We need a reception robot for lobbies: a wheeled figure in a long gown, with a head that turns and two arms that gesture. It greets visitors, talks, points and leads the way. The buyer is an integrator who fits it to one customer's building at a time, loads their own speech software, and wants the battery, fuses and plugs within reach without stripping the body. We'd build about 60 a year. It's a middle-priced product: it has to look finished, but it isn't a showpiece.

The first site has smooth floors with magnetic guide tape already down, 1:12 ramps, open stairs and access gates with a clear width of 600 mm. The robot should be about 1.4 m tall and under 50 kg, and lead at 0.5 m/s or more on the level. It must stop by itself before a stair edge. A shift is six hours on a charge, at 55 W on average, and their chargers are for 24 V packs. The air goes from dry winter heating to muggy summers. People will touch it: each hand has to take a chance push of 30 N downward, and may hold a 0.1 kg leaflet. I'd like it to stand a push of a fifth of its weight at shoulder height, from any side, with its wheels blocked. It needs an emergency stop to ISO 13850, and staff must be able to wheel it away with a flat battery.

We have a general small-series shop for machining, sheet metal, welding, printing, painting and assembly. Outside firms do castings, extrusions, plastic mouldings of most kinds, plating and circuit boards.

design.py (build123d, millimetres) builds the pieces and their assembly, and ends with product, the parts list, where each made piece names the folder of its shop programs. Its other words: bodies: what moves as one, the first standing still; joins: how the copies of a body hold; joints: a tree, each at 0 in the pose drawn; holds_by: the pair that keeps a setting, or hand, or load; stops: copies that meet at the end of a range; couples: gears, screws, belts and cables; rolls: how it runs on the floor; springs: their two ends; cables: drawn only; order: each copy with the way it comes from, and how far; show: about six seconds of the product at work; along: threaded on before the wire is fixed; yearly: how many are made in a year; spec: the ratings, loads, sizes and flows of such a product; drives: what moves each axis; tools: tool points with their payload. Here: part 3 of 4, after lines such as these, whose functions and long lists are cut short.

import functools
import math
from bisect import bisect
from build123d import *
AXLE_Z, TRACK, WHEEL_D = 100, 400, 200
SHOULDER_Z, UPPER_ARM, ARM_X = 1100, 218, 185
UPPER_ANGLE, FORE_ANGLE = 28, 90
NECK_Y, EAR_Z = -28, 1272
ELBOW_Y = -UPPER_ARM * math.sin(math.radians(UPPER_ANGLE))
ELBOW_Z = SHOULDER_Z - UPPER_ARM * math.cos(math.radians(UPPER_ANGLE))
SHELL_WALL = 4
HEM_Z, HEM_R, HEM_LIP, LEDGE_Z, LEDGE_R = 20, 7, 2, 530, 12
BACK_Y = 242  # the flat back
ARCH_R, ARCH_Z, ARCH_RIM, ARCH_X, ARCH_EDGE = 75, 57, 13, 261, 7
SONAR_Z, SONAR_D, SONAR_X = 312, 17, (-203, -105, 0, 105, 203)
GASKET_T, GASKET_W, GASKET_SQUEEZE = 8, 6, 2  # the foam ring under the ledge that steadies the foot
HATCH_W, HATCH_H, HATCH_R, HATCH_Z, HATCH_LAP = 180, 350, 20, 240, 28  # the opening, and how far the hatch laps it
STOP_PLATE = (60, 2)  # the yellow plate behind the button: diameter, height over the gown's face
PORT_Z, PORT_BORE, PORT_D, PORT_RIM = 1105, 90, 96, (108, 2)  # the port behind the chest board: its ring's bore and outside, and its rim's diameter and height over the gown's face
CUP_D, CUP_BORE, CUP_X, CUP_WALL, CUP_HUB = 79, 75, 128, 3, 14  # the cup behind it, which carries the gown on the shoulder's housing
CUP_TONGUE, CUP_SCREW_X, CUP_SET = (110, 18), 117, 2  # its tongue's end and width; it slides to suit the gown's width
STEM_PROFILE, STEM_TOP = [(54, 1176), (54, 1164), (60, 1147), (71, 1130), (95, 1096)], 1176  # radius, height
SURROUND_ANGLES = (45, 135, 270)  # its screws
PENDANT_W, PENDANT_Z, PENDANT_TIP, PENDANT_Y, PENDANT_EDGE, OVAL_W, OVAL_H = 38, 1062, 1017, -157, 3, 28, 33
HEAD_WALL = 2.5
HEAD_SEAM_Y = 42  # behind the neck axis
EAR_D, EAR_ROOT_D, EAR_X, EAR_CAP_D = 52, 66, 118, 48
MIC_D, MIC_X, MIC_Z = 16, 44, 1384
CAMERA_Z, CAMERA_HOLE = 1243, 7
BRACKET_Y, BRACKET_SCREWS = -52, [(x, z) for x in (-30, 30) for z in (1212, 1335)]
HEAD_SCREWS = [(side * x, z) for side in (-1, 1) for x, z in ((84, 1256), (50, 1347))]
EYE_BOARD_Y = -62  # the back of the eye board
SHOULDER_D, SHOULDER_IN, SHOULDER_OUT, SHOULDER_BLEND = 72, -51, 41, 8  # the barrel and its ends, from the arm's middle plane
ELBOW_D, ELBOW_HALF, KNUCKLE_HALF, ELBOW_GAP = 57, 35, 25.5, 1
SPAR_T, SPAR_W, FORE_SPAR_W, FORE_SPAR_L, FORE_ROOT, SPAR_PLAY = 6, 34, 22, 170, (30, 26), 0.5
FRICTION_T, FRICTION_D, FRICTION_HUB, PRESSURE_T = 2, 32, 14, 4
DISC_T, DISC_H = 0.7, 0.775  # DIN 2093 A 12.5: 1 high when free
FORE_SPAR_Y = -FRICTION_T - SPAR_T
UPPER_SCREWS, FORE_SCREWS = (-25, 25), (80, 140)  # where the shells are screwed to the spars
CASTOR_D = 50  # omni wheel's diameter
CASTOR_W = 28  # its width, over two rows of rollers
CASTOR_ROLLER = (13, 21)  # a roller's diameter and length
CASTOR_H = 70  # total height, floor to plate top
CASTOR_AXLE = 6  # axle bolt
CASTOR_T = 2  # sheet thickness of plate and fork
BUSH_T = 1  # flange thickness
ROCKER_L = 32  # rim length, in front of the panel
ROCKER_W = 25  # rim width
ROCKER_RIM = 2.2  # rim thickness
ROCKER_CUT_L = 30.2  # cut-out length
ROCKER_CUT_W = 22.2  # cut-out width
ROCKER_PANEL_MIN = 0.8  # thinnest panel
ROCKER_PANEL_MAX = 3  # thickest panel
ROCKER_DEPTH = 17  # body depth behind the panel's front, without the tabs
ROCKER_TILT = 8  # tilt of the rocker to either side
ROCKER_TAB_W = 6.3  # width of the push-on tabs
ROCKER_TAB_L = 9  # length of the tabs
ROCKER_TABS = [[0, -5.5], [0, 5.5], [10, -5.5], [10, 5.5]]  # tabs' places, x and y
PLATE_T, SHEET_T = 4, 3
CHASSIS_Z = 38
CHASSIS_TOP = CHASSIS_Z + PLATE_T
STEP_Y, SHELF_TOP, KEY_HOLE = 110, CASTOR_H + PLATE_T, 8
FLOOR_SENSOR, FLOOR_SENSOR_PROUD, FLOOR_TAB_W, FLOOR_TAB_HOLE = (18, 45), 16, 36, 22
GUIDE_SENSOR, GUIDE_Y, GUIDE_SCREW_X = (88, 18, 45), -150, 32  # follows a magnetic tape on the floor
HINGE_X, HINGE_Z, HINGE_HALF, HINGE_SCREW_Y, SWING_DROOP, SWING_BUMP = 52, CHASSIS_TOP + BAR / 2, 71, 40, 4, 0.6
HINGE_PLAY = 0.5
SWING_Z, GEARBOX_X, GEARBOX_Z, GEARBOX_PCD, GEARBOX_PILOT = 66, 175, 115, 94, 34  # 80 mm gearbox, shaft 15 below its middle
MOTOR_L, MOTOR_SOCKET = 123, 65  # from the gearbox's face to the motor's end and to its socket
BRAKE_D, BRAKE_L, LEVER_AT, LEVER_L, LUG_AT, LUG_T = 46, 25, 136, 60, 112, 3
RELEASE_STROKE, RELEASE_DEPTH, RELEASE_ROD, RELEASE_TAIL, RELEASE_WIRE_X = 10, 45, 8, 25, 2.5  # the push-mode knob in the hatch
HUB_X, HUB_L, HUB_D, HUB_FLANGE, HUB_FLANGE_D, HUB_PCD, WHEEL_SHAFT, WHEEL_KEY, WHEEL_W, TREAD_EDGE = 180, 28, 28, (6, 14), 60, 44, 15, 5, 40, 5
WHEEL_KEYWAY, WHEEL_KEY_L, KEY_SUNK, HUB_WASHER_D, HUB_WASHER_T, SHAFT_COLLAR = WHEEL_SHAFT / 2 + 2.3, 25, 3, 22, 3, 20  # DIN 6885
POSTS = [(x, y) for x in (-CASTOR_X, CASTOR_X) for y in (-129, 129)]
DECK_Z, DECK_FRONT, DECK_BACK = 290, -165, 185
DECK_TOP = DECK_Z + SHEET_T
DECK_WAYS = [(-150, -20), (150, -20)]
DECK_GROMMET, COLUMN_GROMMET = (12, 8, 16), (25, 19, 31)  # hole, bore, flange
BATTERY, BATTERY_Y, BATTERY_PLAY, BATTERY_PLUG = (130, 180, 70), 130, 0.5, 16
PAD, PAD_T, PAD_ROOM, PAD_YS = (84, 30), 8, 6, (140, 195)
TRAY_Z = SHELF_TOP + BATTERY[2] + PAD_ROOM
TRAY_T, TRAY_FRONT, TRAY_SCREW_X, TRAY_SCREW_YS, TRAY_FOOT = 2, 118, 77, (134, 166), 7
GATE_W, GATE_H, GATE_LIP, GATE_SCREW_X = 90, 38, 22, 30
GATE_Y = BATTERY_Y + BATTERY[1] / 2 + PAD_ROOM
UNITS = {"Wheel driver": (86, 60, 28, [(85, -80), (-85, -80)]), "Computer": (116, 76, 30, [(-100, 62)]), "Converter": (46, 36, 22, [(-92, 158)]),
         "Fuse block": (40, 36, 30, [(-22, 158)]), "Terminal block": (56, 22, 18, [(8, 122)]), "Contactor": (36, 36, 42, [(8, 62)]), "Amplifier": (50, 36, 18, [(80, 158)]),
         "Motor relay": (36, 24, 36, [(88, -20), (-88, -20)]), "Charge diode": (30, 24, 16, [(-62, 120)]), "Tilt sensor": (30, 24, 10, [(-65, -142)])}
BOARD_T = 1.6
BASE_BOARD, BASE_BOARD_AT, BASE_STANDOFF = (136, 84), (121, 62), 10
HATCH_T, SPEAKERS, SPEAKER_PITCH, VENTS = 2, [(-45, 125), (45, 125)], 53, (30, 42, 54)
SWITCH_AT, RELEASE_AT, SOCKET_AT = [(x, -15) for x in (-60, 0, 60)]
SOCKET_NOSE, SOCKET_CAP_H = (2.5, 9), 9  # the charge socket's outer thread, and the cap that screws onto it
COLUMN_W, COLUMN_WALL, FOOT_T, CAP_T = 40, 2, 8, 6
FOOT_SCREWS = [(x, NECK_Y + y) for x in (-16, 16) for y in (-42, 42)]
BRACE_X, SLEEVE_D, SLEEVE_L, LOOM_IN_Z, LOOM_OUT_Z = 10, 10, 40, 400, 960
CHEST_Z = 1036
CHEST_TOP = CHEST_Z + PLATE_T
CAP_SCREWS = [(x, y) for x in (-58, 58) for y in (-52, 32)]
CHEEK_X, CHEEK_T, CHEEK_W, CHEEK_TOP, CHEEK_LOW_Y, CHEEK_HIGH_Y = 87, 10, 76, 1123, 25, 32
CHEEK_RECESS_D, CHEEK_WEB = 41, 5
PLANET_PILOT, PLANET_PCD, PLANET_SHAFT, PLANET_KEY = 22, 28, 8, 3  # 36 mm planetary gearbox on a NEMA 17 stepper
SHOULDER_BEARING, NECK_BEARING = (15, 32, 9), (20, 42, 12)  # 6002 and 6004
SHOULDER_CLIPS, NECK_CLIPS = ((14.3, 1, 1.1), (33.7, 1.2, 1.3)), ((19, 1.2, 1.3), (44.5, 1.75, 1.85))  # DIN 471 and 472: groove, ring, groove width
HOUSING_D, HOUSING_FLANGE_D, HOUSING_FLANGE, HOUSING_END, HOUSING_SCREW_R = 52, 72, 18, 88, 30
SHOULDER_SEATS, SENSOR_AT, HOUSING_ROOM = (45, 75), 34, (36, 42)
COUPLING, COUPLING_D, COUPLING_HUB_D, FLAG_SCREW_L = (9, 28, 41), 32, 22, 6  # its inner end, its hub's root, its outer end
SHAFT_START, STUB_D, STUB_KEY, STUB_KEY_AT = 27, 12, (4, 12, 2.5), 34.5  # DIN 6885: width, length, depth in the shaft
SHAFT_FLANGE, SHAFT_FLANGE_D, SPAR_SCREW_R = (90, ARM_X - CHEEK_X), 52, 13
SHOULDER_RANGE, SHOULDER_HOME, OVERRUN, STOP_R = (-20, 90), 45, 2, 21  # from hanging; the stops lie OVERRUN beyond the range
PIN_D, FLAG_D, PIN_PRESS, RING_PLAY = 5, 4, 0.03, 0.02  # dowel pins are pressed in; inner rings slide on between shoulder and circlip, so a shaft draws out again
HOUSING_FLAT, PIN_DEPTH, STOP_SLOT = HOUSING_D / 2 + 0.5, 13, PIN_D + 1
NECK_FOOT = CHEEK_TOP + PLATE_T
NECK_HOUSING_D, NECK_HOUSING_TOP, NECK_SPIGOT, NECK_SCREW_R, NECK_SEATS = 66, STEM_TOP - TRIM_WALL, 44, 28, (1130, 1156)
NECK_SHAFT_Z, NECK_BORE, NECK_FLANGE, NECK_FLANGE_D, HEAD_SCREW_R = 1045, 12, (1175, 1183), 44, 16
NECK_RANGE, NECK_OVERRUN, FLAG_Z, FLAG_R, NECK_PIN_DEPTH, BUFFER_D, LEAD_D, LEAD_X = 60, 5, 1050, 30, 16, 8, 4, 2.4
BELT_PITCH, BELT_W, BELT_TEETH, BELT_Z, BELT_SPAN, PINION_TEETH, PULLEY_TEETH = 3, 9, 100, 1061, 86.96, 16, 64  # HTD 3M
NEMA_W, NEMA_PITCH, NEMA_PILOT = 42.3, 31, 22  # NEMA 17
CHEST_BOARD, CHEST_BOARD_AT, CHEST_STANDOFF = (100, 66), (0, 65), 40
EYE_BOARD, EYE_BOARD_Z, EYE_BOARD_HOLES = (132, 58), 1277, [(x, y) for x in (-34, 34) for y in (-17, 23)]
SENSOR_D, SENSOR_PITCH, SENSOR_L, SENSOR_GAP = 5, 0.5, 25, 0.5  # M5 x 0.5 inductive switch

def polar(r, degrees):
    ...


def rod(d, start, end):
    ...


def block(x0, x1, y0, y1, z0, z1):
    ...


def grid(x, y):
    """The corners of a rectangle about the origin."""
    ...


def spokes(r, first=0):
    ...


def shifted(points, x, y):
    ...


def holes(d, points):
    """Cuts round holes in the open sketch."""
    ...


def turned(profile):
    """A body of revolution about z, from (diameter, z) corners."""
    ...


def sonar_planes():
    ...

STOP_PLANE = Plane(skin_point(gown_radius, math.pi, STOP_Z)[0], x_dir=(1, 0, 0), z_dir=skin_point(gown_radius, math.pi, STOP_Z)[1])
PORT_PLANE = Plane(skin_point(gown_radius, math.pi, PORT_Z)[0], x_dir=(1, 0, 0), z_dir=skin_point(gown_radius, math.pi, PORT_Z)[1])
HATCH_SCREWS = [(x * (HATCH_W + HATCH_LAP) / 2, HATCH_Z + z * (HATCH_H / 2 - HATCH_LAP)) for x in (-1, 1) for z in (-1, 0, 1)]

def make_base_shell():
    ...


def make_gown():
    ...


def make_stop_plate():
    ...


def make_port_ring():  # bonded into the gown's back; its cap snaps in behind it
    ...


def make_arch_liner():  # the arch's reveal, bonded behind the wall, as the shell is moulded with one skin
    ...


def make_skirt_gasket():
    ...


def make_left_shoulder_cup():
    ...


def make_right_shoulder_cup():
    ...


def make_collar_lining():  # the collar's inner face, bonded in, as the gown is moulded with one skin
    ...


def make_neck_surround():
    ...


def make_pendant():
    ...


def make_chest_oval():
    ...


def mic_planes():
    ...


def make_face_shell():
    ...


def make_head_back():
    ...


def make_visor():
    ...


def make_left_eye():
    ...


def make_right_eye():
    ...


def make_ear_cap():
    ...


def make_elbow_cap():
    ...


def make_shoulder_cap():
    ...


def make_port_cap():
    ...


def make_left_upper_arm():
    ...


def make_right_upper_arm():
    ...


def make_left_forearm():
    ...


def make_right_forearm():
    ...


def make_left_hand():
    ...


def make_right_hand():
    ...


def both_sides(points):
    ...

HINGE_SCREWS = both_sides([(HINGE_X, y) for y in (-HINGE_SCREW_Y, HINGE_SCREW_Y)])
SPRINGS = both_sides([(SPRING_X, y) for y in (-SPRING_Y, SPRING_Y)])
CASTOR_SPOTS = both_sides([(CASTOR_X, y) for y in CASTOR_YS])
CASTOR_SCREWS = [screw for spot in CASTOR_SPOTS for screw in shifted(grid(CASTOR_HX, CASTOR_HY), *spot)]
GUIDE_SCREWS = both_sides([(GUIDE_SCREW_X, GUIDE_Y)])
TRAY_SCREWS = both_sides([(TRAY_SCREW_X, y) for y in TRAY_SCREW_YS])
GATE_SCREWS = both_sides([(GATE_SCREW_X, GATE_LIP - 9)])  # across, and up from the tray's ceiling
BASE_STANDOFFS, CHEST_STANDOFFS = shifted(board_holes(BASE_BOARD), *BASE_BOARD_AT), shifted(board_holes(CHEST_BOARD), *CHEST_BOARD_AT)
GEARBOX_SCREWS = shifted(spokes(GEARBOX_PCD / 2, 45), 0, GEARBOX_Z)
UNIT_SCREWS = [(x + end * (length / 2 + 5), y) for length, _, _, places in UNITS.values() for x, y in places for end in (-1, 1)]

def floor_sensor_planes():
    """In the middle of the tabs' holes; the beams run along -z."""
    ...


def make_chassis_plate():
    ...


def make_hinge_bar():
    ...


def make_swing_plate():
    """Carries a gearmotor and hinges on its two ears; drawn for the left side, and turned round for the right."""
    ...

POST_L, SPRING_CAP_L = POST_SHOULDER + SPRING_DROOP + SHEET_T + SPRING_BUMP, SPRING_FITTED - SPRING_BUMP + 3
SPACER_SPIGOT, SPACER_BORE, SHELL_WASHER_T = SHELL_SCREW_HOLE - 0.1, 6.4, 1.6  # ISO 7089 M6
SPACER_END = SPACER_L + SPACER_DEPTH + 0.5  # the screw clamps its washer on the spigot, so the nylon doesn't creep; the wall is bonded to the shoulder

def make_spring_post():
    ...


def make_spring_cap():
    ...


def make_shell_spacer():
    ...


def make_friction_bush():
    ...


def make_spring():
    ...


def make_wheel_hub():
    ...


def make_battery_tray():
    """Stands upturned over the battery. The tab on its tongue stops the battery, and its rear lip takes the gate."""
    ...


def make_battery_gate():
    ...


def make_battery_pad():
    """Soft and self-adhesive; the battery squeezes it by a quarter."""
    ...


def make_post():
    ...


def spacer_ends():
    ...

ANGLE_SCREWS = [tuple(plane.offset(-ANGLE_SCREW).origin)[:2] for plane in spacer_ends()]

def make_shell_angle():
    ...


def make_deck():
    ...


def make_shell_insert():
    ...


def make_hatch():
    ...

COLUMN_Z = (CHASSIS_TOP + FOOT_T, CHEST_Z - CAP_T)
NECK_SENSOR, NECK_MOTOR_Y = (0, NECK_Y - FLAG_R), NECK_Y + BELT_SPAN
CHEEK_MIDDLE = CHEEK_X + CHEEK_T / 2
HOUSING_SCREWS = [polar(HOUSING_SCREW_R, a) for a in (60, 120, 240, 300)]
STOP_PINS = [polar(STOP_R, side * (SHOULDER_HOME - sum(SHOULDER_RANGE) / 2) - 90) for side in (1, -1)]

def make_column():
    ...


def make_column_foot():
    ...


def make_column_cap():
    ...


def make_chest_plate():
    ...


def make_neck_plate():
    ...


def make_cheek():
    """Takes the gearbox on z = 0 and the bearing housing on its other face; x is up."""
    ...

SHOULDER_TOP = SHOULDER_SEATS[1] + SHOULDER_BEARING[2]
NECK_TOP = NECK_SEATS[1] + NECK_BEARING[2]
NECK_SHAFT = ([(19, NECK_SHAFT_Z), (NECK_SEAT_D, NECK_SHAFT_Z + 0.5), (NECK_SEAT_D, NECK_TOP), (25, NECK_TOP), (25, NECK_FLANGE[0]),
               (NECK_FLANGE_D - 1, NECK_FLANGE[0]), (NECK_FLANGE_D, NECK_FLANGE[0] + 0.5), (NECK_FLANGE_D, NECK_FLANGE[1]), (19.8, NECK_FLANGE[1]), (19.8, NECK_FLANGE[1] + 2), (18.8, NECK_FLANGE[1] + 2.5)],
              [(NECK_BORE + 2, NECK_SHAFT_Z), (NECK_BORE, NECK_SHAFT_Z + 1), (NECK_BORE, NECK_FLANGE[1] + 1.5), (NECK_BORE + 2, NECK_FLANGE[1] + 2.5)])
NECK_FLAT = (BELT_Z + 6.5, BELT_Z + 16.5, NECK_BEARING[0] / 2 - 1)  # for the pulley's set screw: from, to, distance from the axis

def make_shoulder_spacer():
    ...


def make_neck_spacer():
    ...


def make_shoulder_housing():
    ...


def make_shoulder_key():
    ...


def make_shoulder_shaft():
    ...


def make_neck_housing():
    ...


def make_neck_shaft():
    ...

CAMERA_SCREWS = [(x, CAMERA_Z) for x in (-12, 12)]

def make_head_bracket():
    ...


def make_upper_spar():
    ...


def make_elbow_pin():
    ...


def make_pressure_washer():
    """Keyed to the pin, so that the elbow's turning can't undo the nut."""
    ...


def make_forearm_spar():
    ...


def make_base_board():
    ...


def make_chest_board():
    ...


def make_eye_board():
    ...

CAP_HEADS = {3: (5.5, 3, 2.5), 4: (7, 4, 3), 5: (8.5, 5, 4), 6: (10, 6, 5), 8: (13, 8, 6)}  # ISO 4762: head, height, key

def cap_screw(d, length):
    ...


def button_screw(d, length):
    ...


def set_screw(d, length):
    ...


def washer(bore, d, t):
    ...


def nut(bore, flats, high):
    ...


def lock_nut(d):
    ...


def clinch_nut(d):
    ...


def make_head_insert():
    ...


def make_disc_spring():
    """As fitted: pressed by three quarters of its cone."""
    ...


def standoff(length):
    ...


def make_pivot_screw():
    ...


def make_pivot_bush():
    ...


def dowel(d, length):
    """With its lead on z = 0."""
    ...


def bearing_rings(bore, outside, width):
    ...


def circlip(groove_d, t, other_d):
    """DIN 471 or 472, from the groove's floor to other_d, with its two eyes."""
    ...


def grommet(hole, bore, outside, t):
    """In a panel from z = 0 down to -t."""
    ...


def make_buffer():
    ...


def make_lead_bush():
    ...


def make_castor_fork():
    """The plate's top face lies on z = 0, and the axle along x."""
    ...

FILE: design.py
def castor_roller():
    """A barrel along x, on its pin; its crest follows the wheel's circle."""
    d, length = CASTOR_ROLLER
    end = math.sqrt(CASTOR_D ** 2 - length ** 2) / 2 - (CASTOR_D - d) / 2
    with BuildPart() as roller:
        with BuildSketch():
            with BuildLine():
                crest = ThreePointArc((-length / 2, end), (0, d / 2), (length / 2, end))
                Polyline(crest @ 1, (length / 2, 0), (-length / 2, 0), crest @ 0)
            make_face()
        revolve(axis=Axis.X)
        add(rod(3, (-length / 2 - 1, 0, 0), (length / 2 + 1, 0, 0)))
    return roller.part


def make_castor_wheel():
    """About z: two staggered rows of four rollers, which let it run sideways too."""
    d, length = CASTOR_ROLLER
    with BuildPart() as wheel:
        Cylinder(CASTOR_D / 2 - d - 1, CASTOR_W)
        for z, first in ((-CASTOR_W / 4, 0), (CASTOR_W / 4, 45)):
            with BuildSketch(Plane.XY.offset(z)):
                Circle(CASTOR_D / 2 - 1.5)
                with PolarLocations((CASTOR_D - d) / 2, 4, first):
                    Rectangle(d + 1, length + 0.6, mode=Mode.SUBTRACT)
            extrude(amount=3, both=True)
            with Locations((0, 0, z)), PolarLocations((CASTOR_D - d) / 2, 4, first):
                add(castor_roller(), rotation=(0, 0, 90))
        Hole(CASTOR_AXLE / 2 + 0.05)
    return wheel.part


MOTOR_Y = GEARBOX_Z - AXLE_Z
LEVER_EYE = MOTOR_Y + LEVER_L


def make_gearmotor():
    """About its output shaft: the gearbox's face on z = 0, and y up."""
    with BuildPart() as motor:
        with BuildSketch():
            with Locations((0, MOTOR_Y)):
                RectangleRounded(80, 80, 6)
        extrude(amount=-52)
        add(Pos(0, MOTOR_Y) * turned([(0, -52), (76, -52), (76, -108), (72, -108), (72, 3 - MOTOR_L), (66, -MOTOR_L), (0, -MOTOR_L)]))
        add(rod(BRAKE_D, (0, MOTOR_Y, -MOTOR_L), (0, MOTOR_Y, -MOTOR_L - BRAKE_L)))
        add(turned([(0, 0), (GEARBOX_PILOT, 0), (GEARBOX_PILOT, 3), (0, 3)]))
        add(block(-12, 12, MOTOR_Y + 30, MOTOR_Y + 46, -MOTOR_SOCKET - 10, -MOTOR_SOCKET + 10))  # sockets for the phases and Hall sensors, and for the brake and its switch
        add(block(-6, 6, MOTOR_Y + 30, LEVER_EYE + 6, -LUG_AT - LUG_T, -LUG_AT))  # seats the release cable's sheath
        add(rod(2, (0, LEVER_EYE, -LUG_AT - LUG_T), (0, LEVER_EYE, -LUG_AT)), mode=Mode.SUBTRACT)
        add([rod(5.1, (side * (BRAKE_D / 2 - 5), MOTOR_Y, -LEVER_AT), (side * BRAKE_D, MOTOR_Y, -LEVER_AT)) for side in (-1, 1)], mode=Mode.SUBTRACT)
        add(rod(SHAFT_COLLAR + 0.1, (0, 0, -25), (0, 0, 3)), mode=Mode.SUBTRACT)
        with Locations(*shifted(GEARBOX_SCREWS, 0, -AXLE_Z)):
            add(rod(5, (0, 0, 0), (0, 0, -12)), mode=Mode.SUBTRACT)
    return motor.part


def make_brake_lever():
    """The brake's hand release: a stirrup on two pins along x, with an eye for the cable. The brake's springs return it."""
    inner = BRAKE_D / 2 + 2
    with BuildPart() as lever:
        with BuildSketch():
            Circle(inner + 2)
            Circle(inner, mode=Mode.SUBTRACT)
            with Locations((0, -5 - inner)):
                Rectangle(4 * inner, 2 * inner, mode=Mode.SUBTRACT)
        extrude(amount=4, both=True)
        add(block(-5, 5, inner + 1, LEVER_L + 5, -1.5, 1.5))
        add([rod(5, (side * (inner - 6), 0, 0), (side * (inner + 1), 0, 0)) for side in (-1, 1)])
        with Locations((0, LEVER_L)):
            Hole(1)
    return lever.part


def make_release_bush():
    """Stands in a panel, whose face lies on z = 0; the sheaths of both cables end in its foot."""
    floor = -RELEASE_TAIL - 5
    with BuildPart() as bush:
        add(turned([(0, -RELEASE_DEPTH), (14, -RELEASE_DEPTH), (14, -10), (16, -10), (16, 0), (22, 0), (22, 3), (12, 3), (12, 12), (RELEASE_ROD + 0.1, 12), (RELEASE_ROD + 0.1, floor), (0, floor)]))
        add([rod(2, (x, 0, -RELEASE_DEPTH), (x, 0, floor)) for x in (-RELEASE_WIRE_X, RELEASE_WIRE_X)], mode=Mode.SUBTRACT)
    return bush.part


def make_release_knob():
    """It stays out when pulled, until the button in its middle is pressed."""
    return turned([(0, -RELEASE_TAIL), (RELEASE_ROD, -RELEASE_TAIL), (RELEASE_ROD, 12), (14, 12), (30, 17), (32, 19), (32, 24), (28, 26), (12, 26), (12, 28), (0, 28)])


def make_wheel_key():
    with BuildPart() as key:
        with BuildSketch(Plane.YZ.offset(WHEEL_SHAFT / 2 - KEY_SUNK)):
            with Locations((0, HUB_X - GEARBOX_X + 1 + WHEEL_KEY_L / 2)):
                SlotOverall(WHEEL_KEY_L, WHEEL_KEY, rotation=90)
        extrude(amount=WHEEL_KEY)
    return key.part


def make_gearmotor_shaft():
    seat = HUB_X - GEARBOX_X
    with BuildPart() as shaft:
        add(turned([(0, -24.9), (SHAFT_COLLAR, -24.9), (SHAFT_COLLAR, seat), (WHEEL_SHAFT, seat), (WHEEL_SHAFT, 31.5), (WHEEL_SHAFT - 1, 32), (5, 32), (5, 20), (0, 20)]))
        add(make_wheel_key(), mode=Mode.SUBTRACT)
    return shaft.part


WEB = HUB_X + HUB_FLANGE[1] - TRACK / 2


def make_wheel():
    half, rim = WHEEL_W / 2, WHEEL_D - 44
    with BuildPart() as wheel:
        add(turned([(HUB_D + 0.1, WEB), (rim - 8, WEB), (rim - 8, 2 - half), (rim, 2 - half), (rim, half - 2), (rim - 8, half - 2), (rim - 8, WEB + 6), (HUB_D + 0.1, WEB + 6)]))
        with BuildSketch(Plane.XZ):
            with Locations(((WHEEL_D + rim) / 4 - 0.5, 0)):
                RectangleRounded((WHEEL_D - rim) / 2 + 1, WHEEL_W, TREAD_EDGE)
        revolve(axis=Axis.Z)
        with Locations(*spokes(HUB_PCD / 2, 45)):
            Hole(2.75)
    return wheel.part

def make_battery():
    with BuildPart() as pack:
        Box(*BATTERY, align=(Align.CENTER, Align.CENTER, Align.MIN))
        fillet(pack.edges(), 4)
        add(block(-8, 8, BATTERY[1] / 2 - 2, BATTERY[1] / 2 + 12, BATTERY_PLUG - 4.5, BATTERY_PLUG + 4.5))  # XT60 socket, with an angled plug
    return pack.part


TERMINAL_H = 8


def unit(name):
    """A cased unit on a base with two ears, and a row of plug-in terminals on top."""
    length, width, height, _ = UNITS[name]
    with BuildPart() as case:
        with BuildSketch():
            RectangleRounded(length + 20, min(width, 30) - 2, 3)
            holes(3.5, [(end * (length / 2 + 5), 0) for end in (-1, 1)])
        extrude(amount=2)
        Box(length, width, height, align=(Align.CENTER, Align.CENTER, Align.MIN))
        add(block(2 - length / 2, length / 2 - 2, -6, 6, height, height + TERMINAL_H))
        if width > 50:  # cooling ribs
            with Locations(*[(0, side * y, height) for side in (-1, 1) for y in range(12, width // 2 - 2, 6)]):
                Box(length, 3, 10, mode=Mode.SUBTRACT)
    return case.part


def barbed(d, wall):
    """A rubber sleeve's corners: its barb catches behind a curved wall."""
    return [(d, -wall - 5), (d + 1.2, -wall - 0.8), (d + 1.2, -wall - 0.3), (d, -wall - 0.3), (d, 0)]


def make_sonar():
    return turned([(0, -22), (SONAR_D - 1, -22), *barbed(SONAR_D, SHELL_WALL), (19, 0), (18, 1.2), (15, 1.2), (15, 0.8), (0, 0.8)])


def make_floor_sensor():
    """With its lens on z = 0."""
    d, length = FLOOR_SENSOR
    return turned([(0, 1), (d - 3, 1), (d - 3, 0), (d, 0), (d, length - 1), (d - 2, length), (0, length)])


def make_guide_sensor():
    with BuildPart() as sensor:
        Box(*GUIDE_SENSOR, align=(Align.CENTER, Align.CENTER, Align.MAX))
        fillet(sensor.edges().filter_by(Axis.Z), 2)
        add([rod(4, (x, 0, 0), (x, 0, -8)) for x, _ in GUIDE_SCREWS], mode=Mode.SUBTRACT)
    return sensor.part


def make_stop_button():
    """22 mm mushroom button to IEC 60947-5-5."""
    return turned([(0, -14), (22, -14), (22, 0), (29.5, 0), (29.5, 11), (22, 11), (22, 20), (40, 22), (40, 32), (30, 37), (0, 39)])


def make_stop_contact():
    with BuildPart() as contact:
        add([washer(22, 30, 12), block(-19, 19, -10, 10, 11, 43)])
    return contact.part


def make_main_switch():
    with BuildPart() as housing:
        with Locations((0, 0, ROCKER_RIM / 2)):
            Box(ROCKER_L, ROCKER_W, ROCKER_RIM)
        fillet(housing.edges().filter_by(Axis.Z), 1)
        chamfer(housing.faces().sort_by(Axis.Z)[-1].edges(), 0.5)
        with Locations((0, 0, -ROCKER_DEPTH / 2)):
            Box(ROCKER_CUT_L - 0.3, ROCKER_CUT_W - 0.3, ROCKER_DEPTH)
        with BuildSketch(Plane.XZ):  # snap wedges at both ends; their slopes take every panel thickness
            end = ROCKER_CUT_L / 2 - 0.2
            Polygon((end, -ROCKER_PANEL_MIN), (end + 0.75, -ROCKER_PANEL_MAX - 0.4), (end, -ROCKER_DEPTH * 0.65), align=None)
            mirror(about=Plane.YZ)
        extrude(amount=ROCKER_CUT_W * 0.22, both=True)
        with Locations((0, 0, -2.5 - ROCKER_L / 10)):  # well for the rocker
            Box(ROCKER_CUT_L - 2.3, ROCKER_CUT_W - 1.7, ROCKER_L, align=(Align.CENTER, Align.CENTER, Align.MIN), mode=Mode.SUBTRACT)
        with Locations(Location((0, 0, ROCKER_RIM / 2), (90, 0, 0))):
            Cylinder(0.65, ROCKER_CUT_W - 0.8, mode=Mode.SUBTRACT)  # the rocker's pivots snap in here
        with Locations(*[(x, y, -ROCKER_DEPTH - ROCKER_TAB_L / 2) for x, y in ROCKER_TABS]):
            Box(0.8, ROCKER_TAB_W, ROCKER_TAB_L)
        with Locations(*[Location((x, y, -ROCKER_DEPTH - ROCKER_TAB_L * 0.6), (0, 90, 0)) for x, y in ROCKER_TABS]):
            Cylinder(ROCKER_TAB_W / 7, 2, mode=Mode.SUBTRACT)
    return housing.part


def make_switch_rocker():
    r, slope = ROCKER_CUT_L / 2 - 1.3, math.tan(math.radians(ROCKER_TILT))
    top = ROCKER_RIM / 2 + 0.3  # height of the V's bottom above the pivot
    with BuildPart() as level:
        with BuildSketch(Plane.XZ):
            Circle(r)
            Polygon((0, top), (r, top + r * slope), (r, -2), (-r, -2), (-r, top + r * slope), align=None, mode=Mode.INTERSECT)
        extrude(amount=ROCKER_CUT_W / 2 - 1, both=True)
        with Locations(Location((0, 0, 0), (90, 0, 0))):
            Cylinder(0.6, ROCKER_CUT_W - 0.9)
        with BuildSketch(Plane(Location((0.55 * r, 0, top + 0.55 * r * slope), (0, -ROCKER_TILT, 0)))):
            Rectangle(r * 0.4, 0.6)  # I: on
        extrude(amount=-0.2, mode=Mode.SUBTRACT)
        with BuildSketch(Plane(Location((-0.55 * r, 0, top + 0.55 * r * slope), (0, ROCKER_TILT, 0)))):
            Circle(r * 0.2)  # O: off
            Circle(r * 0.2 - 0.5, mode=Mode.SUBTRACT)
        extrude(amount=-0.2, mode=Mode.SUBTRACT)
    with BuildPart() as rocker:
        with Locations(Location((0, 0, ROCKER_RIM / 2), (0, -ROCKER_TILT, 0))):
            add(level.part)
    return rocker.part


def make_charge_socket():
    """GX16, 3 pins."""
    root, mouth = SOCKET_NOSE
    return turned([(0, -14), (12, -14), (12, -9.5), (16, -9.5), (16, 0), (19, 0), (19, root), (16, root), (16, mouth), (13.2, mouth), (13.2, 1), (0, 1)])


def make_socket_cap():
    """Screws onto the socket and seats on its mouth, at z = 0; a stud takes its chain."""
    rim = 1 + SOCKET_NOSE[0] - SOCKET_NOSE[1]
    top = rim + SOCKET_CAP_H
    return turned([(0, 0), (16, 0), (16, rim), (19, rim), (19, top - 1), (17, top), (4, top), (4, top + 3), (0, top + 3)])


def make_speaker():
    with BuildPart() as speaker:
        with BuildSketch():
            RectangleRounded(66, 66, 6)
            holes(3.6, grid(SPEAKER_PITCH, SPEAKER_PITCH))
        extrude(amount=-2)
        add(turned([(0, -2), (61, -2), (36, -19), (45, -19), (45, -33), (0, -33)]))
        add(turned([(0, 0), (56, 0), (18, -13), (0, -10)]), mode=Mode.SUBTRACT)
    return speaker.part


def stepper_body(top, length):
    with BuildPart() as body:
        add(block(-NEMA_W / 2, NEMA_W / 2, -NEMA_W / 2, NEMA_W / 2, top - length, top))
        chamfer(body.edges().filter_by(Axis.Z), 4.5)
        add(block(-8, 8, NEMA_W / 2 - 1, NEMA_W / 2 + 5, top - length + 1, top - length + 9))  # its socket
    return body.part


def make_shoulder_motor():
    with BuildPart() as motor:
        add([turned([(0, -81), (36, -81), (36, 0), (PLANET_PILOT - 0.02, 0), (PLANET_PILOT - 0.02, 2), (0, 2)]), stepper_body(-27, 42)])
        with Locations((0, 0, 2)):
            Hole(PLANET_SHAFT / 2 + 0.05, 16)
        with Locations(*spokes(PLANET_PCD / 2, 45)):
            Hole(1.5, 7)
    return motor.part


def make_shoulder_motor_shaft():
    with BuildPart() as shaft:
        add(turned([(0, -13.9), (PLANET_SHAFT, -13.9), (PLANET_SHAFT, 19.5), (PLANET_SHAFT - 1, 20), (0, 20)]))
        add(block(-PLANET_KEY / 2, PLANET_KEY / 2, 0, PLANET_SHAFT / 2 + 1.2, 5, 19))  # its key
    return shaft.part


def make_slip_coupling():
    start, root, end = COUPLING
    inner, outer = start + 12, SHAFT_START - 1  # the floors of its two bores
    with BuildPart() as coupling:
        add(turned([(0, inner), (PLANET_SHAFT, inner), (PLANET_SHAFT, start + 1), (PLANET_SHAFT + 2, start), (COUPLING_D - 1, start), (COUPLING_D, start + 0.5), (COUPLING_D, root),
                    (COUPLING_HUB_D, root), (COUPLING_HUB_D, end), (STUB_D + 1, end), (STUB_D, end - 0.5), (STUB_D, outer), (0, outer)]))
        add(block(-PLANET_KEY / 2, PLANET_KEY / 2, 0, PLANET_SHAFT / 2 + 1.4, start, inner), mode=Mode.SUBTRACT)
        add(block(-STUB_KEY[0] / 2, STUB_KEY[0] / 2, -STUB_D / 2 - 1.8, 0, outer, end), mode=Mode.SUBTRACT)
        add(rod(4, (0, 0, SENSOR_AT), (0, COUPLING_HUB_D, SENSOR_AT)), mode=Mode.SUBTRACT)
    return coupling.part


def make_neck_motor():
    with BuildPart() as motor:
        add([stepper_body(0, 40), rod(NEMA_PILOT, (0, 0, 0), (0, 0, 2))])
        with Locations((0, 0, 2)):
            Hole(2.55, 12)
        with Locations(*grid(NEMA_PITCH, NEMA_PITCH)):
            Hole(1.5, 4.5)
    return motor.part


def make_neck_motor_shaft():
    with BuildPart() as shaft:
        add(rod(5, (0, 0, -9.9), (0, 0, 24)))
        add(block(-3, 3, 2, 3, 9, 24), mode=Mode.SUBTRACT)
    return shaft.part


def pulley(teeth, bore, hub_d, hub_l, screw, phase):
    """HTD 3M, with the middle of its teeth on z = 0, its hub above, and a set screw toward -y."""
    r = teeth * BELT_PITCH / (2 * math.pi) - 0.38
    with BuildPart() as wheel:
        with BuildSketch():
            Circle(r)
            with PolarLocations(r, teeth, phase):
                SlotOverall(2.6, 2.2, mode=Mode.SUBTRACT)
        extrude(amount=5.2, both=True)
        add([rod(2 * r + 4, (0, 0, z), (0, 0, z + 1.2)) for z in (-6.4, 5.2)] + [rod(hub_d, (0, 0, 6.4), (0, 0, 6.4 + hub_l))])
        Hole(bore / 2)
        add(rod(screw, (0, 0, 6.4 + hub_l / 2), (0, -hub_d, 6.4 + hub_l / 2)), mode=Mode.SUBTRACT)
    return wheel.part


BELT_R = [teeth * BELT_PITCH / (2 * math.pi) for teeth in (PULLEY_TEETH, PINION_TEETH)]
BELT_LEAN = math.asin((BELT_R[0] - BELT_R[1]) / BELT_SPAN)
BELT_RUN = BELT_SPAN * math.cos(BELT_LEAN)


def belt_point(s, h):
    """The point s along the belt, from where it leaves the large pulley, and h outside its pitch line; the pinion lies at +x."""
    (r1, r2), a, wrap = BELT_R, BELT_LEAN, BELT_R[1] * (math.pi - 2 * BELT_LEAN)
    if s < BELT_RUN:
        return (r1 + h) * math.sin(a) + s * math.cos(a), (r1 + h) * math.cos(a) - s * math.sin(a)
    if s < BELT_RUN + wrap:
        turn = math.pi / 2 - a - (s - BELT_RUN) / r2
        return BELT_SPAN + (r2 + h) * math.cos(turn), (r2 + h) * math.sin(turn)
    if s < 2 * BELT_RUN + wrap:
        x, y = belt_point(2 * BELT_RUN + wrap - s - 1e-9, h)
        return x, -y
    turn = a - math.pi / 2 - (s - 2 * BELT_RUN - wrap) / r1
    return (r1 + h) * math.cos(turn), (r1 + h) * math.sin(turn)


def make_belt():
    tooth = [(-1.05, -0.39), (-0.7, -1.2), (0, -1.52), (0.7, -1.2), (1.05, -0.39)]
    a, b = belt_point(0, 0.8), belt_point(BELT_RUN, 0.8)
    with BuildPart() as belt:
        with BuildSketch():
            with BuildLine():
                Line(a, b)
                ThreePointArc(b, (BELT_SPAN + BELT_R[1] + 0.8, 0), (b[0], -b[1]))
                Line((b[0], -b[1]), (a[0], -a[1]))
                ThreePointArc((a[0], -a[1]), (-BELT_R[0] - 0.8, 0), a)
            make_face()
            Polygon(*[belt_point((k + 0.5) * BELT_PITCH + u, h) for k in range(BELT_TEETH) for u, h in tooth][::-1], align=None, mode=Mode.SUBTRACT)
        extrude(amount=BELT_W / 2, both=True)
    return belt.part


def tooth_angle(near, centre):
    """The direction, from a pulley's centre, of the belt's tooth nearest to that length along it."""
    x, y = belt_point((near // BELT_PITCH + 0.5) * BELT_PITCH, 0)
    return math.degrees(math.atan2(y, x - centre))


def make_neck_pulley():
    return pulley(PULLEY_TEETH, NECK_BEARING[0], 32, 10, 4, 90 + tooth_angle(245, 0))


def make_neck_pinion():
    return pulley(PINION_TEETH, 5, 12, 7, 3, -90 - tooth_angle(BELT_RUN + 9, BELT_SPAN))


def make_home_switch():
    return rod(SENSOR_D, (0, 0, 0), (0, 0, SENSOR_L))


def make_microphone():
    return turned([(0, -10), (MIC_D - 1, -10), *barbed(MIC_D, HEAD_WALL), (19, 0), (19, 2), (16.5, 3.5), (0, 3.5)])


def make_camera():
    with BuildPart() as camera:
        add([block(-16, 16, -16, 16, 0, 7), turned([(0, 7), (14, 7), (14, 39), (4, 45), (0, 45)])])
        add([rod(3, (x, 0, 0), (x, 0, 6)) for x, _ in CAMERA_SCREWS], mode=Mode.SUBTRACT)
    return camera.part


# ================================================================ places
UP, DOWN, FRONT, BACK, LEFT, RIGHT = (0, 0, 1), (0, 0, -1), (0, -1, 0), (0, 1, 0), (1, 0, 0), (-1, 0, 0)
SIDES = (1, -1)  # left, right


def facing(point, way):
    return Plane(point, z_dir=way).location


def flipped(x, y, z):
    return Location((x, y, z), (180, 0, 0))


def limb_way(angle):
    return Vector(0, -math.sin(math.radians(angle)), -math.cos(math.radians(angle)))


def limb_place(side, y, z, angle):
    return Plane((side * ARM_X, y, z), x_dir=limb_way(angle), z_dir=limb_way(angle + 90)).location


HALVES = [Location(), Rot(0, 0, 180)]
DRIVES = [half * Plane((GEARBOX_X, 0, AXLE_Z), x_dir=BACK, z_dir=LEFT).location for half in HALVES]
WHEELS = [drive * Pos(0, 0, TRACK / 2 - GEARBOX_X) for drive in DRIVES]
LEVERS = [drive * Pos(0, MOTOR_Y, -LEVER_AT) for drive in DRIVES]
FLOOR_SENSORS = [plane.offset(-PLATE_T / 2 - FLOOR_SENSOR_PROUD).location for plane in floor_sensor_planes()]
SHOULDERS = [Plane((side * CHEEK_X, 0, SHOULDER_Z), x_dir=(0, 0, -side), z_dir=(side, 0, 0)).location for side in SIDES]
SHAFTS = [place * Rot(0, 0, side * (SHOULDER_HOME - UPPER_ANGLE)) for side, place in zip(SIDES, SHOULDERS)]
UPPERS = [limb_place(side, 0, SHOULDER_Z, UPPER_ANGLE) for side in SIDES]
FORES = [limb_place(side, ELBOW_Y, ELBOW_Z, FORE_ANGLE) for side in SIDES]
UPPER_SPARS = [Plane((side * ARM_X, 0, SHOULDER_Z), x_dir=limb_way(UPPER_ANGLE), z_dir=(side, 0, 0)).location for side in SIDES]
ELBOWS = [place * Pos(UPPER_ARM, 0, 0) for place in UPPER_SPARS]
NECK = Pos(0, NECK_Y, 0)
BRACES = [facing((x, NECK_Y + COLUMN_W / 2 - COLUMN_WALL, SONAR_Z), FRONT) for x in (-BRACE_X, BRACE_X)]
HATCH = Plane((0, BACK_Y, HATCH_Z), x_dir=RIGHT, z_dir=BACK).location
EYE_PLACE = NECK * Location((0, EYE_BOARD_Y, EYE_BOARD_Z), (90, 0, 0))
BASE_BOARD_Z, CHEST_BOARD_Z = DECK_TOP + BASE_STANDOFF, CHEST_TOP + CHEST_STANDOFF
SPRING_Z = SWING_Z + SHEET_T
CLUTCHES = [Plane((side * ARM_X, ELBOW_Y, ELBOW_Z), x_dir=limb_way(FORE_ANGLE), z_dir=(side, 0, 0)).location for side in SIDES]
ELBOW_STACK = SPAR_T + FRICTION_T + PRESSURE_T  # from the upper spar's inner face to the disc springs
GATE = Plane((0, GATE_Y, TRAY_Z), x_dir=RIGHT, z_dir=BACK).location
SWITCH, RELEASE, SOCKET = (HATCH * Pos(*spot, HATCH_T) for spot in (SWITCH_AT, RELEASE_AT, SOCKET_AT))
NECK_SHAFT_END = NECK_SHAFT[0][-1][1]
FLAG_SEAT = (STUB_D - RING_PLAY) / 2 + FLAG_SCREW_L  # the screw's tip bears on the shaft
SWITCH_FACE = FLAG_SEAT + CAP_HEADS[4][1] + SENSOR_GAP
CUP_SCREWS, CUP_TOP = both_sides([(CUP_SCREW_X, 0)]), SHOULDER_Z + HOUSING_D / 2 + CUP_WALL
STOP_CONTACT = STOP_PLANE.location * flipped(0, 0, -SHELL_WALL - 0.4)


if __name__ == "__main__":
    cap, button, lock, clinch = map(functools.cache, (cap_screw, button_screw, lock_nut, clinch_nut))
    inner_6002, outer_6002 = bearing_rings(*SHOULDER_BEARING)
    inner_6004, outer_6004 = bearing_rings(*NECK_BEARING)

    def put(piece, places):
        return [place * piece for place in places]

    def level(points, z):
        return [Pos(x, y, z) for x, y in points]

    def under(points, z):
        return [flipped(x, y, z) for x, y in points]

    def on(places, spots):
        return [place * spot for place in places for spot in spots]

    assembly = Compound(children=[
        # chassis
        Location() * make_chassis_plate(),  # Chassis plate-1
        *put(clinch(6), level(CASTOR_SCREWS, SHELF_TOP)),  # Castor nut
        *put(make_castor_fork(), level(CASTOR_SPOTS, CASTOR_H)),  # Castor fork
        *put(make_castor_wheel(), [Location((x, y, CASTOR_D / 2), (0, 90, 0)) for x, y in CASTOR_SPOTS]),  # Castor wheel
        *put(button(6, 10), under(CASTOR_SCREWS, CASTOR_H - CASTOR_T)),  # Castor screw
        *put(make_floor_sensor(), FLOOR_SENSORS),  # Floor sensor
        *put(nut(FLOOR_SENSOR[0], 24, 4), on(FLOOR_SENSORS, [flipped(0, 0, FLOOR_SENSOR_PROUD), Pos(0, 0, FLOOR_SENSOR_PROUD + PLATE_T)])),  # Floor sensor nut
        Pos(0, GUIDE_Y, CASTOR_H) * make_guide_sensor(),  # Guide sensor-1
        *put(button(4, 10), level(GUIDE_SCREWS, SHELF_TOP)),  # Guide sensor screw
        *put(make_hinge_bar(), on(HALVES, [Pos(HINGE_X, 0, HINGE_Z)])),  # Hinge bar
        *put(cap(6, 16), under(HINGE_SCREWS, CHASSIS_Z)),  # Hinge bar screw
        *put(make_swing_plate(), HALVES),  # Swing plate
        *put(make_pivot_bush(), on(HALVES, [facing((HINGE_X, s * (HINGE_HALF + BUSH_T), HINGE_Z), (0, -s, 0)) for s in SIDES])),  # Pivot bush
        *put(make_pivot_screw(), on(HALVES, [facing((HINGE_X, s * (HINGE_HALF - HINGE_PLAY), HINGE_Z), (0, s, 0)) for s in SIDES])),  # Pivot screw
        *put(make_spring_post(), level(SPRINGS, CHASSIS_TOP)),  # Spring post
        *put(make_spring(), level(SPRINGS, SPRING_Z)),  # Spring
        *put(make_spring_cap(), under(SPRINGS, CHASSIS_TOP + POST_L + SPRING_CAP_L)),  # Spring cap
        *put(cap(6, 75), level(SPRINGS, CHASSIS_TOP + POST_L + SPRING_CAP_L)),  # Spring screw
        *put(lock(6), under(SPRINGS, CHASSIS_Z)),  # Spring nut
        *put(make_gearmotor(), DRIVES),  # Gearmotor
        *put(make_gearmotor_shaft(), DRIVES),  # Gearmotor shaft
        *put(make_brake_lever(), LEVERS),  # Brake lever
        *put(cap(5, 12), on(DRIVES, level(shifted(GEARBOX_SCREWS, 0, -AXLE_Z), SHEET_T))),  # Gearmotor screw
        *put(make_wheel_key(), DRIVES),  # Wheel key
        *put(make_wheel_hub(), on(DRIVES, [Pos(0, 0, HUB_X - GEARBOX_X)])),  # Wheel hub
        *put(washer(5.3, HUB_WASHER_D, HUB_WASHER_T), on(DRIVES, [Pos(0, 0, HUB_X + HUB_L - GEARBOX_X)])),  # Hub washer
        *put(cap(5, 12), on(DRIVES, [Pos(0, 0, HUB_X + HUB_L + HUB_WASHER_T - GEARBOX_X)])),  # Hub screw
        *put(make_wheel(), WHEELS),  # Wheel
        *put(cap(5, 12), on(WHEELS, level(spokes(HUB_PCD / 2, 45), WEB + 6))),  # Wheel screw
        # battery
        Location() * make_battery_tray(),  # Battery tray-1
        *put(button(5, 16), level(TRAY_SCREWS, SHELF_TOP + TRAY_T)),  # Tray screw
        *put(lock(5), under(TRAY_SCREWS, CASTOR_H)),  # Tray nut
        *put(clinch(4), on([GATE], under(GATE_SCREWS, -TRAY_T))),  # Gate nut
        Pos(0, BATTERY_Y, SHELF_TOP) * make_battery(),  # Battery-1
        *put(make_battery_pad(), under([(0, y) for y in PAD_YS], TRAY_Z) + [GATE * Pos(0, -GATE_H / 2, z) for z in (-BATTERY[1] - 2 * PAD_ROOM, -PAD_T)]),  # Battery pad
        GATE * make_battery_gate(),  # Battery gate-1
        *put(button(4, 8), on([GATE], level(GATE_SCREWS, TRAY_T))),  # Gate screw
        # frame and deck
        NECK * make_column(),  # Column-1
        Pos(0, 0, CHASSIS_TOP) * make_column_foot(),  # Column foot-1
        Pos(0, 0, COLUMN_Z[1]) * make_column_cap(),  # Column cap-1
        *put(cap(8, 12), under(FOOT_SCREWS, CHASSIS_Z)),  # Foot screw
        *put(grommet(*COLUMN_GROMMET, COLUMN_WALL), [facing((0, NECK_Y + COLUMN_W / 2, z), BACK) for z in (LOOM_IN_Z, LOOM_OUT_Z)]),  # Column grommet
        *put(make_post(), level(POSTS, SHELF_TOP)),  # Post
        *put(cap(8, 16), under(POSTS, CASTOR_H) + level(POSTS, DECK_TOP)),  # Post screw
        Location() * make_deck(),  # Deck-1
        *put(washer(6.4, SLEEVE_D, SLEEVE_L), BRACES),  # Brace sleeve
        *put(cap(6, 55), on(BRACES, [Pos(0, 0, SLEEVE_L)])),  # Brace screw
        *put(lock(6), on(BRACES, [flipped(0, 0, -COLUMN_WALL - SHEET_T)])),  # Brace nut
        *put(clinch(6), under(ANGLE_SCREWS, DECK_Z)),  # Angle nut
        *put(make_shell_angle(), [Plane((*tuple(plane.origin)[:2], DECK_TOP), x_dir=plane.z_dir, z_dir=UP).location for plane in spacer_ends()]),  # Shell angle
        *put(clinch(6), [plane.location * flipped(0, 0, -SHEET_T) for plane in spacer_ends()]),  # Shell nut
        *put(washer(6.4, 12, SHELL_WASHER_T), level(ANGLE_SCREWS, DECK_TOP + SHEET_T)),  # Angle washer
        *put(button(6, 12), level(ANGLE_SCREWS, DECK_TOP + SHEET_T + SHELL_WASHER_T)),  # Angle screw
        *put(grommet(*DECK_GROMMET, SHEET_T), level(DECK_WAYS, DECK_TOP)),  # Deck grommet
        *put(unit("Wheel driver"), level(UNITS["Wheel driver"][3], DECK_TOP)),  # Wheel driver
        *put(unit("Computer"), level(UNITS["Computer"][3], DECK_TOP)),  # Computer
        *put(unit("Converter"), level(UNITS["Converter"][3], DECK_TOP)),  # Converter
        *put(unit("Fuse block"), level(UNITS["Fuse block"][3], DECK_TOP)),  # Fuse block
        *put(unit("Terminal block"), level(UNITS["Terminal block"][3], DECK_TOP)),  # Terminal block
        *put(unit("Contactor"), level(UNITS["Contactor"][3], DECK_TOP)),  # Contactor
        *put(unit("Amplifier"), level(UNITS["Amplifier"][3], DECK_TOP)),  # Amplifier
        *put(unit("Motor relay"), level(UNITS["Motor relay"][3], DECK_TOP)),  # Motor relay
        *put(unit("Charge diode"), level(UNITS["Charge diode"][3], DECK_TOP)),  # Charge diode
        *put(unit("Tilt sensor"), level(UNITS["Tilt sensor"][3], DECK_TOP)),  # Tilt sensor
        *put(button(3, 6), level(UNIT_SCREWS, DECK_TOP + 2)),  # Unit screw
        *put(standoff(BASE_STANDOFF), level(BASE_STANDOFFS, DECK_TOP)),  # Base standoff
        Pos(*BASE_BOARD_AT, BASE_BOARD_Z) * make_base_board(),  # Base board-1
        *put(button(3, 6), level(BASE_STANDOFFS, BASE_BOARD_Z + BOARD_T)),  # Base board screw
        # base shell and gown
        Location() * make_base_shell(),  # Base shell-1
        *put(make_sonar(), [plane.location for plane in sonar_planes()]),  # Sonar
        *put(make_arch_liner(), on(HALVES, [Plane.YZ.offset(ARCH_X - SHELL_WALL).location])),  # Arch liner
        Pos(0, 0, LEDGE_Z - SHELL_WALL - GASKET_T) * make_skirt_gasket(),  # Skirt gasket-1
        *put(make_shell_spacer(), [plane.location for plane in spacer_ends()]),  # Shell spacer
        *put(washer(6.4, 12, SHELL_WASHER_T), [plane.offset(SPACER_END).location for plane in spacer_ends()]),  # Shell washer
        *put(button(6, 65), [plane.offset(SPACER_END + SHELL_WASHER_T).location for plane in spacer_ends()]),  # Shell screw
        *put(make_shell_insert(), [Location((x, BACK_Y - SHELL_WALL, z), (90, 0, 0)) for x, z in HATCH_SCREWS]),  # Shell insert
        Location() * make_gown(),  # Gown-1
        Location() * make_port_ring(),  # Port ring-1
        PORT_PLANE.offset(PORT_RIM[1]).location * make_port_cap(),  # Port cap-1
        Location() * make_stop_plate(),  # Stop plate-1
        STOP_PLANE.offset(STOP_PLATE[1]).location * make_stop_button(),  # Stop button-1
        STOP_CONTACT * make_stop_contact(),  # Stop contact-1
        Location() * make_left_shoulder_cup(),  # Left shoulder cup-1
        Location() * make_right_shoulder_cup(),  # Right shoulder cup-1
        *put(washer(4.3, 9, 0.8), level(CUP_SCREWS, CUP_TOP)),  # Cup washer
        *put(button(4, 10), level(CUP_SCREWS, CUP_TOP + 0.8)),  # Cup screw
        Location() * make_pendant(),  # Pendant-1
        Location((0, PENDANT_Y + 1.5, PENDANT_Z + 1), (90, 0, 0)) * make_chest_oval(),  # Chest oval-1
        Location() * make_collar_lining(),  # Collar lining-1
        Location() * make_neck_surround(),  # Neck surround-1
        *put(button(3, 8), on([NECK], level([polar(NECK_SCREW_R, a) for a in SURROUND_ANGLES], STEM_TOP))),  # Surround screw
        HATCH * make_hatch(),  # Hatch-1
        *put(button(5, 12), [facing((x, BACK_Y + HATCH_T, z), BACK) for x, z in HATCH_SCREWS]),  # Hatch screw
        *put(make_speaker(), on([HATCH], level(SPEAKERS, 0))),  # Speaker
        *put(button(3, 10), on(on([HATCH], level(SPEAKERS, HATCH_T)), level(grid(SPEAKER_PITCH, SPEAKER_PITCH), 0))),  # Speaker screw
        *put(lock(3), on(on([HATCH], level(SPEAKERS, -2)), under(grid(SPEAKER_PITCH, SPEAKER_PITCH), 0))),  # Speaker nut
        SWITCH * make_main_switch(),  # Main switch-1
        SWITCH * make_switch_rocker(),  # Switch rocker-1
        SOCKET * make_charge_socket(),  # Charge socket-1
        SOCKET * Pos(0, 0, SOCKET_NOSE[1]) * make_socket_cap(),  # Socket cap-1
        RELEASE * make_release_bush(),  # Release bush-1
        RELEASE * make_release_knob(),  # Release knob-1
        *put(nut(16, 19, 3), on([SOCKET, RELEASE], [flipped(0, 0, -HATCH_T)])),  # Socket nut
        # chest
        Pos(0, 0, CHEST_Z) * make_chest_plate(),  # Chest plate-1
        *put(button(6, 10), level(CAP_SCREWS, CHEST_TOP)),  # Chest screw
        *put(make_cheek(), [Plane((s * CHEEK_X, 0, SHOULDER_Z), x_dir=UP, z_dir=(s, 0, 0)).location for s in SIDES]),  # Cheek

        *put(cap(5, 16), under(grid(2 * CHEEK_MIDDLE, 2 * CHEEK_LOW_Y), CHEST_Z)),  # Cheek screw
        Pos(0, 0, CHEEK_TOP) * make_neck_plate(),  # Neck plate-1
        *put(button(4, 12), level(grid(2 * CHEEK_MIDDLE, 2 * CHEEK_HIGH_Y), NECK_FOOT)),  # Neck plate screw
        *put(standoff(CHEST_STANDOFF), level(CHEST_STANDOFFS, CHEST_TOP)),  # Chest standoff
        Pos(*CHEST_BOARD_AT, CHEST_BOARD_Z) * make_chest_board(),  # Chest board-1
        *put(button(3, 6), level(CHEST_STANDOFFS, CHEST_BOARD_Z + BOARD_T)),  # Chest board screw
        # shoulders
        *put(make_shoulder_motor(), SHOULDERS),  # Shoulder motor
        *put(make_shoulder_motor_shaft(), SHAFTS),  # Shoulder motor shaft
        *put(cap(3, 10), on(SHOULDERS, level(spokes(PLANET_PCD / 2, 45), CHEEK_WEB))),  # Shoulder motor screw
        *put(make_shoulder_housing(), SHOULDERS),  # Shoulder housing
        *put(cap(4, 16), on(SHOULDERS, level(HOUSING_SCREWS, HOUSING_FLANGE))),  # Housing screw
        *put(outer_6002, on(SHOULDERS, [Pos(0, 0, z) for z in SHOULDER_SEATS])),  # Shoulder outer ring
        *put(inner_6002, on(SHOULDERS, [Pos(0, 0, z) for z in SHOULDER_SEATS])),  # Shoulder inner ring
        *put(make_shoulder_spacer(), on(SHOULDERS, [Pos(0, 0, SHOULDER_SEATS[0] + SHOULDER_BEARING[2])])),  # Shoulder spacer
        *put(circlip(*SHOULDER_CLIPS[1][:2], 27.3), on(SHOULDERS, [Pos(0, 0, SHOULDER_TOP)])),  # Shoulder bore clip
        *put(make_shoulder_shaft(), SHAFTS),  # Shoulder shaft
        *put(circlip(*SHOULDER_CLIPS[0][:2], 19.5), on(SHAFTS, [flipped(0, 0, SHOULDER_SEATS[0])])),  # Shoulder shaft clip
        *put(dowel(PIN_D, 20), [place * Pos(*spot, HOUSING_END - PIN_DEPTH) for place, spot in zip(SHOULDERS, STOP_PINS)]),  # Shoulder stop pin
        *put(make_shoulder_key(), SHAFTS),  # Shoulder key
        *put(make_slip_coupling(), SHAFTS),  # Slip coupling
        *put(cap(4, FLAG_SCREW_L), on(SHAFTS, [facing((0, FLAG_SEAT, SENSOR_AT), BACK)])),  # Coupling screw
        *put(make_home_switch(), on(SHOULDERS, [facing((0, SWITCH_FACE, SENSOR_AT), BACK)])),  # Shoulder home switch
        *put(nut(SENSOR_D, 8, 2.5), [*on(SHOULDERS, [facing((0, HOUSING_D / 2, SENSOR_AT), BACK)]), Pos(*NECK_SENSOR, CHEST_TOP)]),  # Home switch nut
        # arms
        *put(make_upper_spar(), UPPER_SPARS),  # Upper spar
        *put(cap(4, 12), on(UPPER_SPARS, level(spokes(SPAR_SCREW_R, 45), SPAR_T))),  # Spar screw
        UPPERS[0] * make_left_upper_arm(),  # Left upper arm-1
        UPPERS[1] * make_right_upper_arm(),  # Right upper arm-1
        *put(button(4, 10), on(UPPER_SPARS, [Pos(x, 0, SPAR_T + 5) for x in UPPER_SCREWS])),  # Upper arm screw
        *put(make_shoulder_cap(), on(UPPER_SPARS, [Pos(0, 0, SHOULDER_OUT)])),  # Shoulder cap
        *put(make_friction_bush(), on(ELBOWS, [Pos(0, 0, -FRICTION_T), flipped(0, 0, SPAR_T + FRICTION_T)])),  # Friction bush
        *put(make_forearm_spar(), [Plane((s * (ARM_X + FORE_SPAR_Y + SPAR_T / 2) + SPAR_T / 2, ELBOW_Y, ELBOW_Z), x_dir=limb_way(FORE_ANGLE), z_dir=RIGHT).location for s in SIDES]),  # Forearm spar
        *put(make_elbow_pin(), on(CLUTCHES, [Pos(0, 0, FORE_SPAR_Y)])),  # Elbow pin
        *put(make_pressure_washer(), on(CLUTCHES, [Pos(0, 0, SPAR_T + FRICTION_T)])),  # Pressure washer
        *put(make_disc_spring(), on(CLUTCHES, [Pos(0, 0, ELBOW_STACK), flipped(0, 0, ELBOW_STACK + 2 * DISC_H), Pos(0, 0, ELBOW_STACK + 2 * DISC_H)])),  # Disc spring
        *put(lock(6), on(CLUTCHES, [Pos(0, 0, ELBOW_STACK + 3 * DISC_H)])),  # Elbow nut
        FORES[0] * make_left_forearm(),  # Left forearm-1
        FORES[1] * make_right_forearm(),  # Right forearm-1
        *put(cap(3, 10), [place * flipped(x, s * (FORE_SPAR_Y + SPAR_T / 2), -FORE_SPAR_W / 2 - 4) for s, place in zip(SIDES, FORES) for x in FORE_SCREWS]),  # Forearm screw
        FORES[0] * make_left_hand(),  # Left hand-1
        FORES[1] * make_right_hand(),  # Right hand-1
        *put(make_elbow_cap(), on(ELBOWS, [Pos(0, 0, ELBOW_HALF), flipped(0, 0, -ELBOW_HALF)])),  # Elbow cap
        # neck
        NECK * make_neck_housing(),  # Neck housing-1
        *put(cap(4, 12), on([NECK], under(spokes(NECK_SCREW_R), CHEEK_TOP))),  # Neck housing screw
        *put(outer_6004, [Pos(0, NECK_Y, z) for z in NECK_SEATS]),  # Neck outer ring
        *put(inner_6004, [Pos(0, NECK_Y, z) for z in NECK_SEATS]),  # Neck inner ring
        Pos(0, NECK_Y, NECK_SEATS[0] + NECK_BEARING[2]) * make_neck_spacer(),  # Neck spacer-1
        Pos(0, NECK_Y, NECK_TOP) * circlip(*NECK_CLIPS[1][:2], 36.3),  # Neck bore clip-1
        NECK * make_neck_shaft(),  # Neck shaft-1
        flipped(0, NECK_Y, NECK_SEATS[0]) * circlip(*NECK_CLIPS[0][:2], 25),  # Neck shaft clip-1
        Pos(0, NECK_Y, BELT_Z) * make_neck_pulley(),  # Neck pulley-1
        facing((0, NECK_Y - NECK_FLAT[2] - 6, BELT_Z + 11.4), FRONT) * set_screw(4, 6),  # Pulley screw-1
        Pos(0, NECK_Y + NECK_SCREW_R, NECK_HOUSING_TOP - NECK_PIN_DEPTH) * dowel(PIN_D, 30),  # Neck stop pin-1
        Pos(0, NECK_Y + NECK_SCREW_R, STEM_TOP) * make_buffer(),  # Buffer-1
        facing((0, NECK_Y - NECK_BORE / 2, FLAG_Z), FRONT) * dowel(FLAG_D, 28),  # Home flag-1
        flipped(*NECK_SENSOR, FLAG_Z - FLAG_D / 2 - SENSOR_GAP) * make_home_switch(),  # Neck home switch-1
        Pos(0, NECK_Y, NECK_SHAFT_END) * make_lead_bush(),  # Lead bush-1
        Location((0, NECK_MOTOR_Y, CHEST_Z), (0, 0, 90)) * make_neck_motor(),  # Neck motor-1
        Location((0, NECK_MOTOR_Y, CHEST_Z), (0, 0, 180)) * make_neck_motor_shaft(),  # Neck motor shaft-1
        *put(cap(3, 8), level(shifted(grid(NEMA_PITCH, NEMA_PITCH), 0, NECK_MOTOR_Y), CHEST_TOP)),  # Neck motor screw
        Location((0, NECK_MOTOR_Y, BELT_Z), (0, 180, 0)) * make_neck_pinion(),  # Neck pinion-1
        facing((0, NECK_MOTOR_Y - 6, BELT_Z - 9.9), FRONT) * set_screw(3, 4),  # Pinion screw-1
        Location((0, NECK_Y, BELT_Z), (0, 0, 90)) * make_belt(),  # Belt-1
        # head
        NECK * make_head_bracket(),  # Head bracket-1
        *put(button(4, 10), on([NECK], level(spokes(HEAD_SCREW_R, 45), NECK_FLANGE[1] + SHEET_T))),  # Head screw
        NECK * make_face_shell(),  # Face shell-1
        *put(make_head_insert(), [facing((x, NECK_Y + y, z), BACK) for y, spots in ((BRACKET_Y, BRACKET_SCREWS), (HEAD_SEAM_Y, HEAD_SCREWS)) for x, z in spots]),  # Head insert
        *put(button(3, 8), [facing((x, NECK_Y + BRACKET_Y + SHEET_T, z), BACK) for x, z in BRACKET_SCREWS]),  # Face screw
        NECK * make_head_back(),  # Head back-1
        *put(cap(3, 10), [facing((x, NECK_Y + HEAD_SEAM_Y + 4, z), BACK) for x, z in HEAD_SCREWS]),  # Head back screw
        NECK * make_visor(),  # Visor-1
        NECK * make_left_eye(),  # Left eye-1
        NECK * make_right_eye(),  # Right eye-1
        *put(make_ear_cap(), [facing((s * EAR_X, NECK_Y, EAR_Z), (s, 0, 0)) for s in SIDES]),  # Ear cap
        *put(make_microphone(), on([NECK], mic_planes())),  # Microphone
        Location((0, NECK_Y + BRACKET_Y, CAMERA_Z), (90, 0, 0)) * make_camera(),  # Camera-1
        *put(button(3, 8), [facing((x, NECK_Y + BRACKET_Y + SHEET_T, z), BACK) for x, z in CAMERA_SCREWS]),  # Camera screw
        *put(standoff(BRACKET_Y - EYE_BOARD_Y), on([EYE_PLACE], level(EYE_BOARD_HOLES, EYE_BOARD_Y - BRACKET_Y))),  # Eye standoff
        EYE_PLACE * make_eye_board(),  # Eye board-1
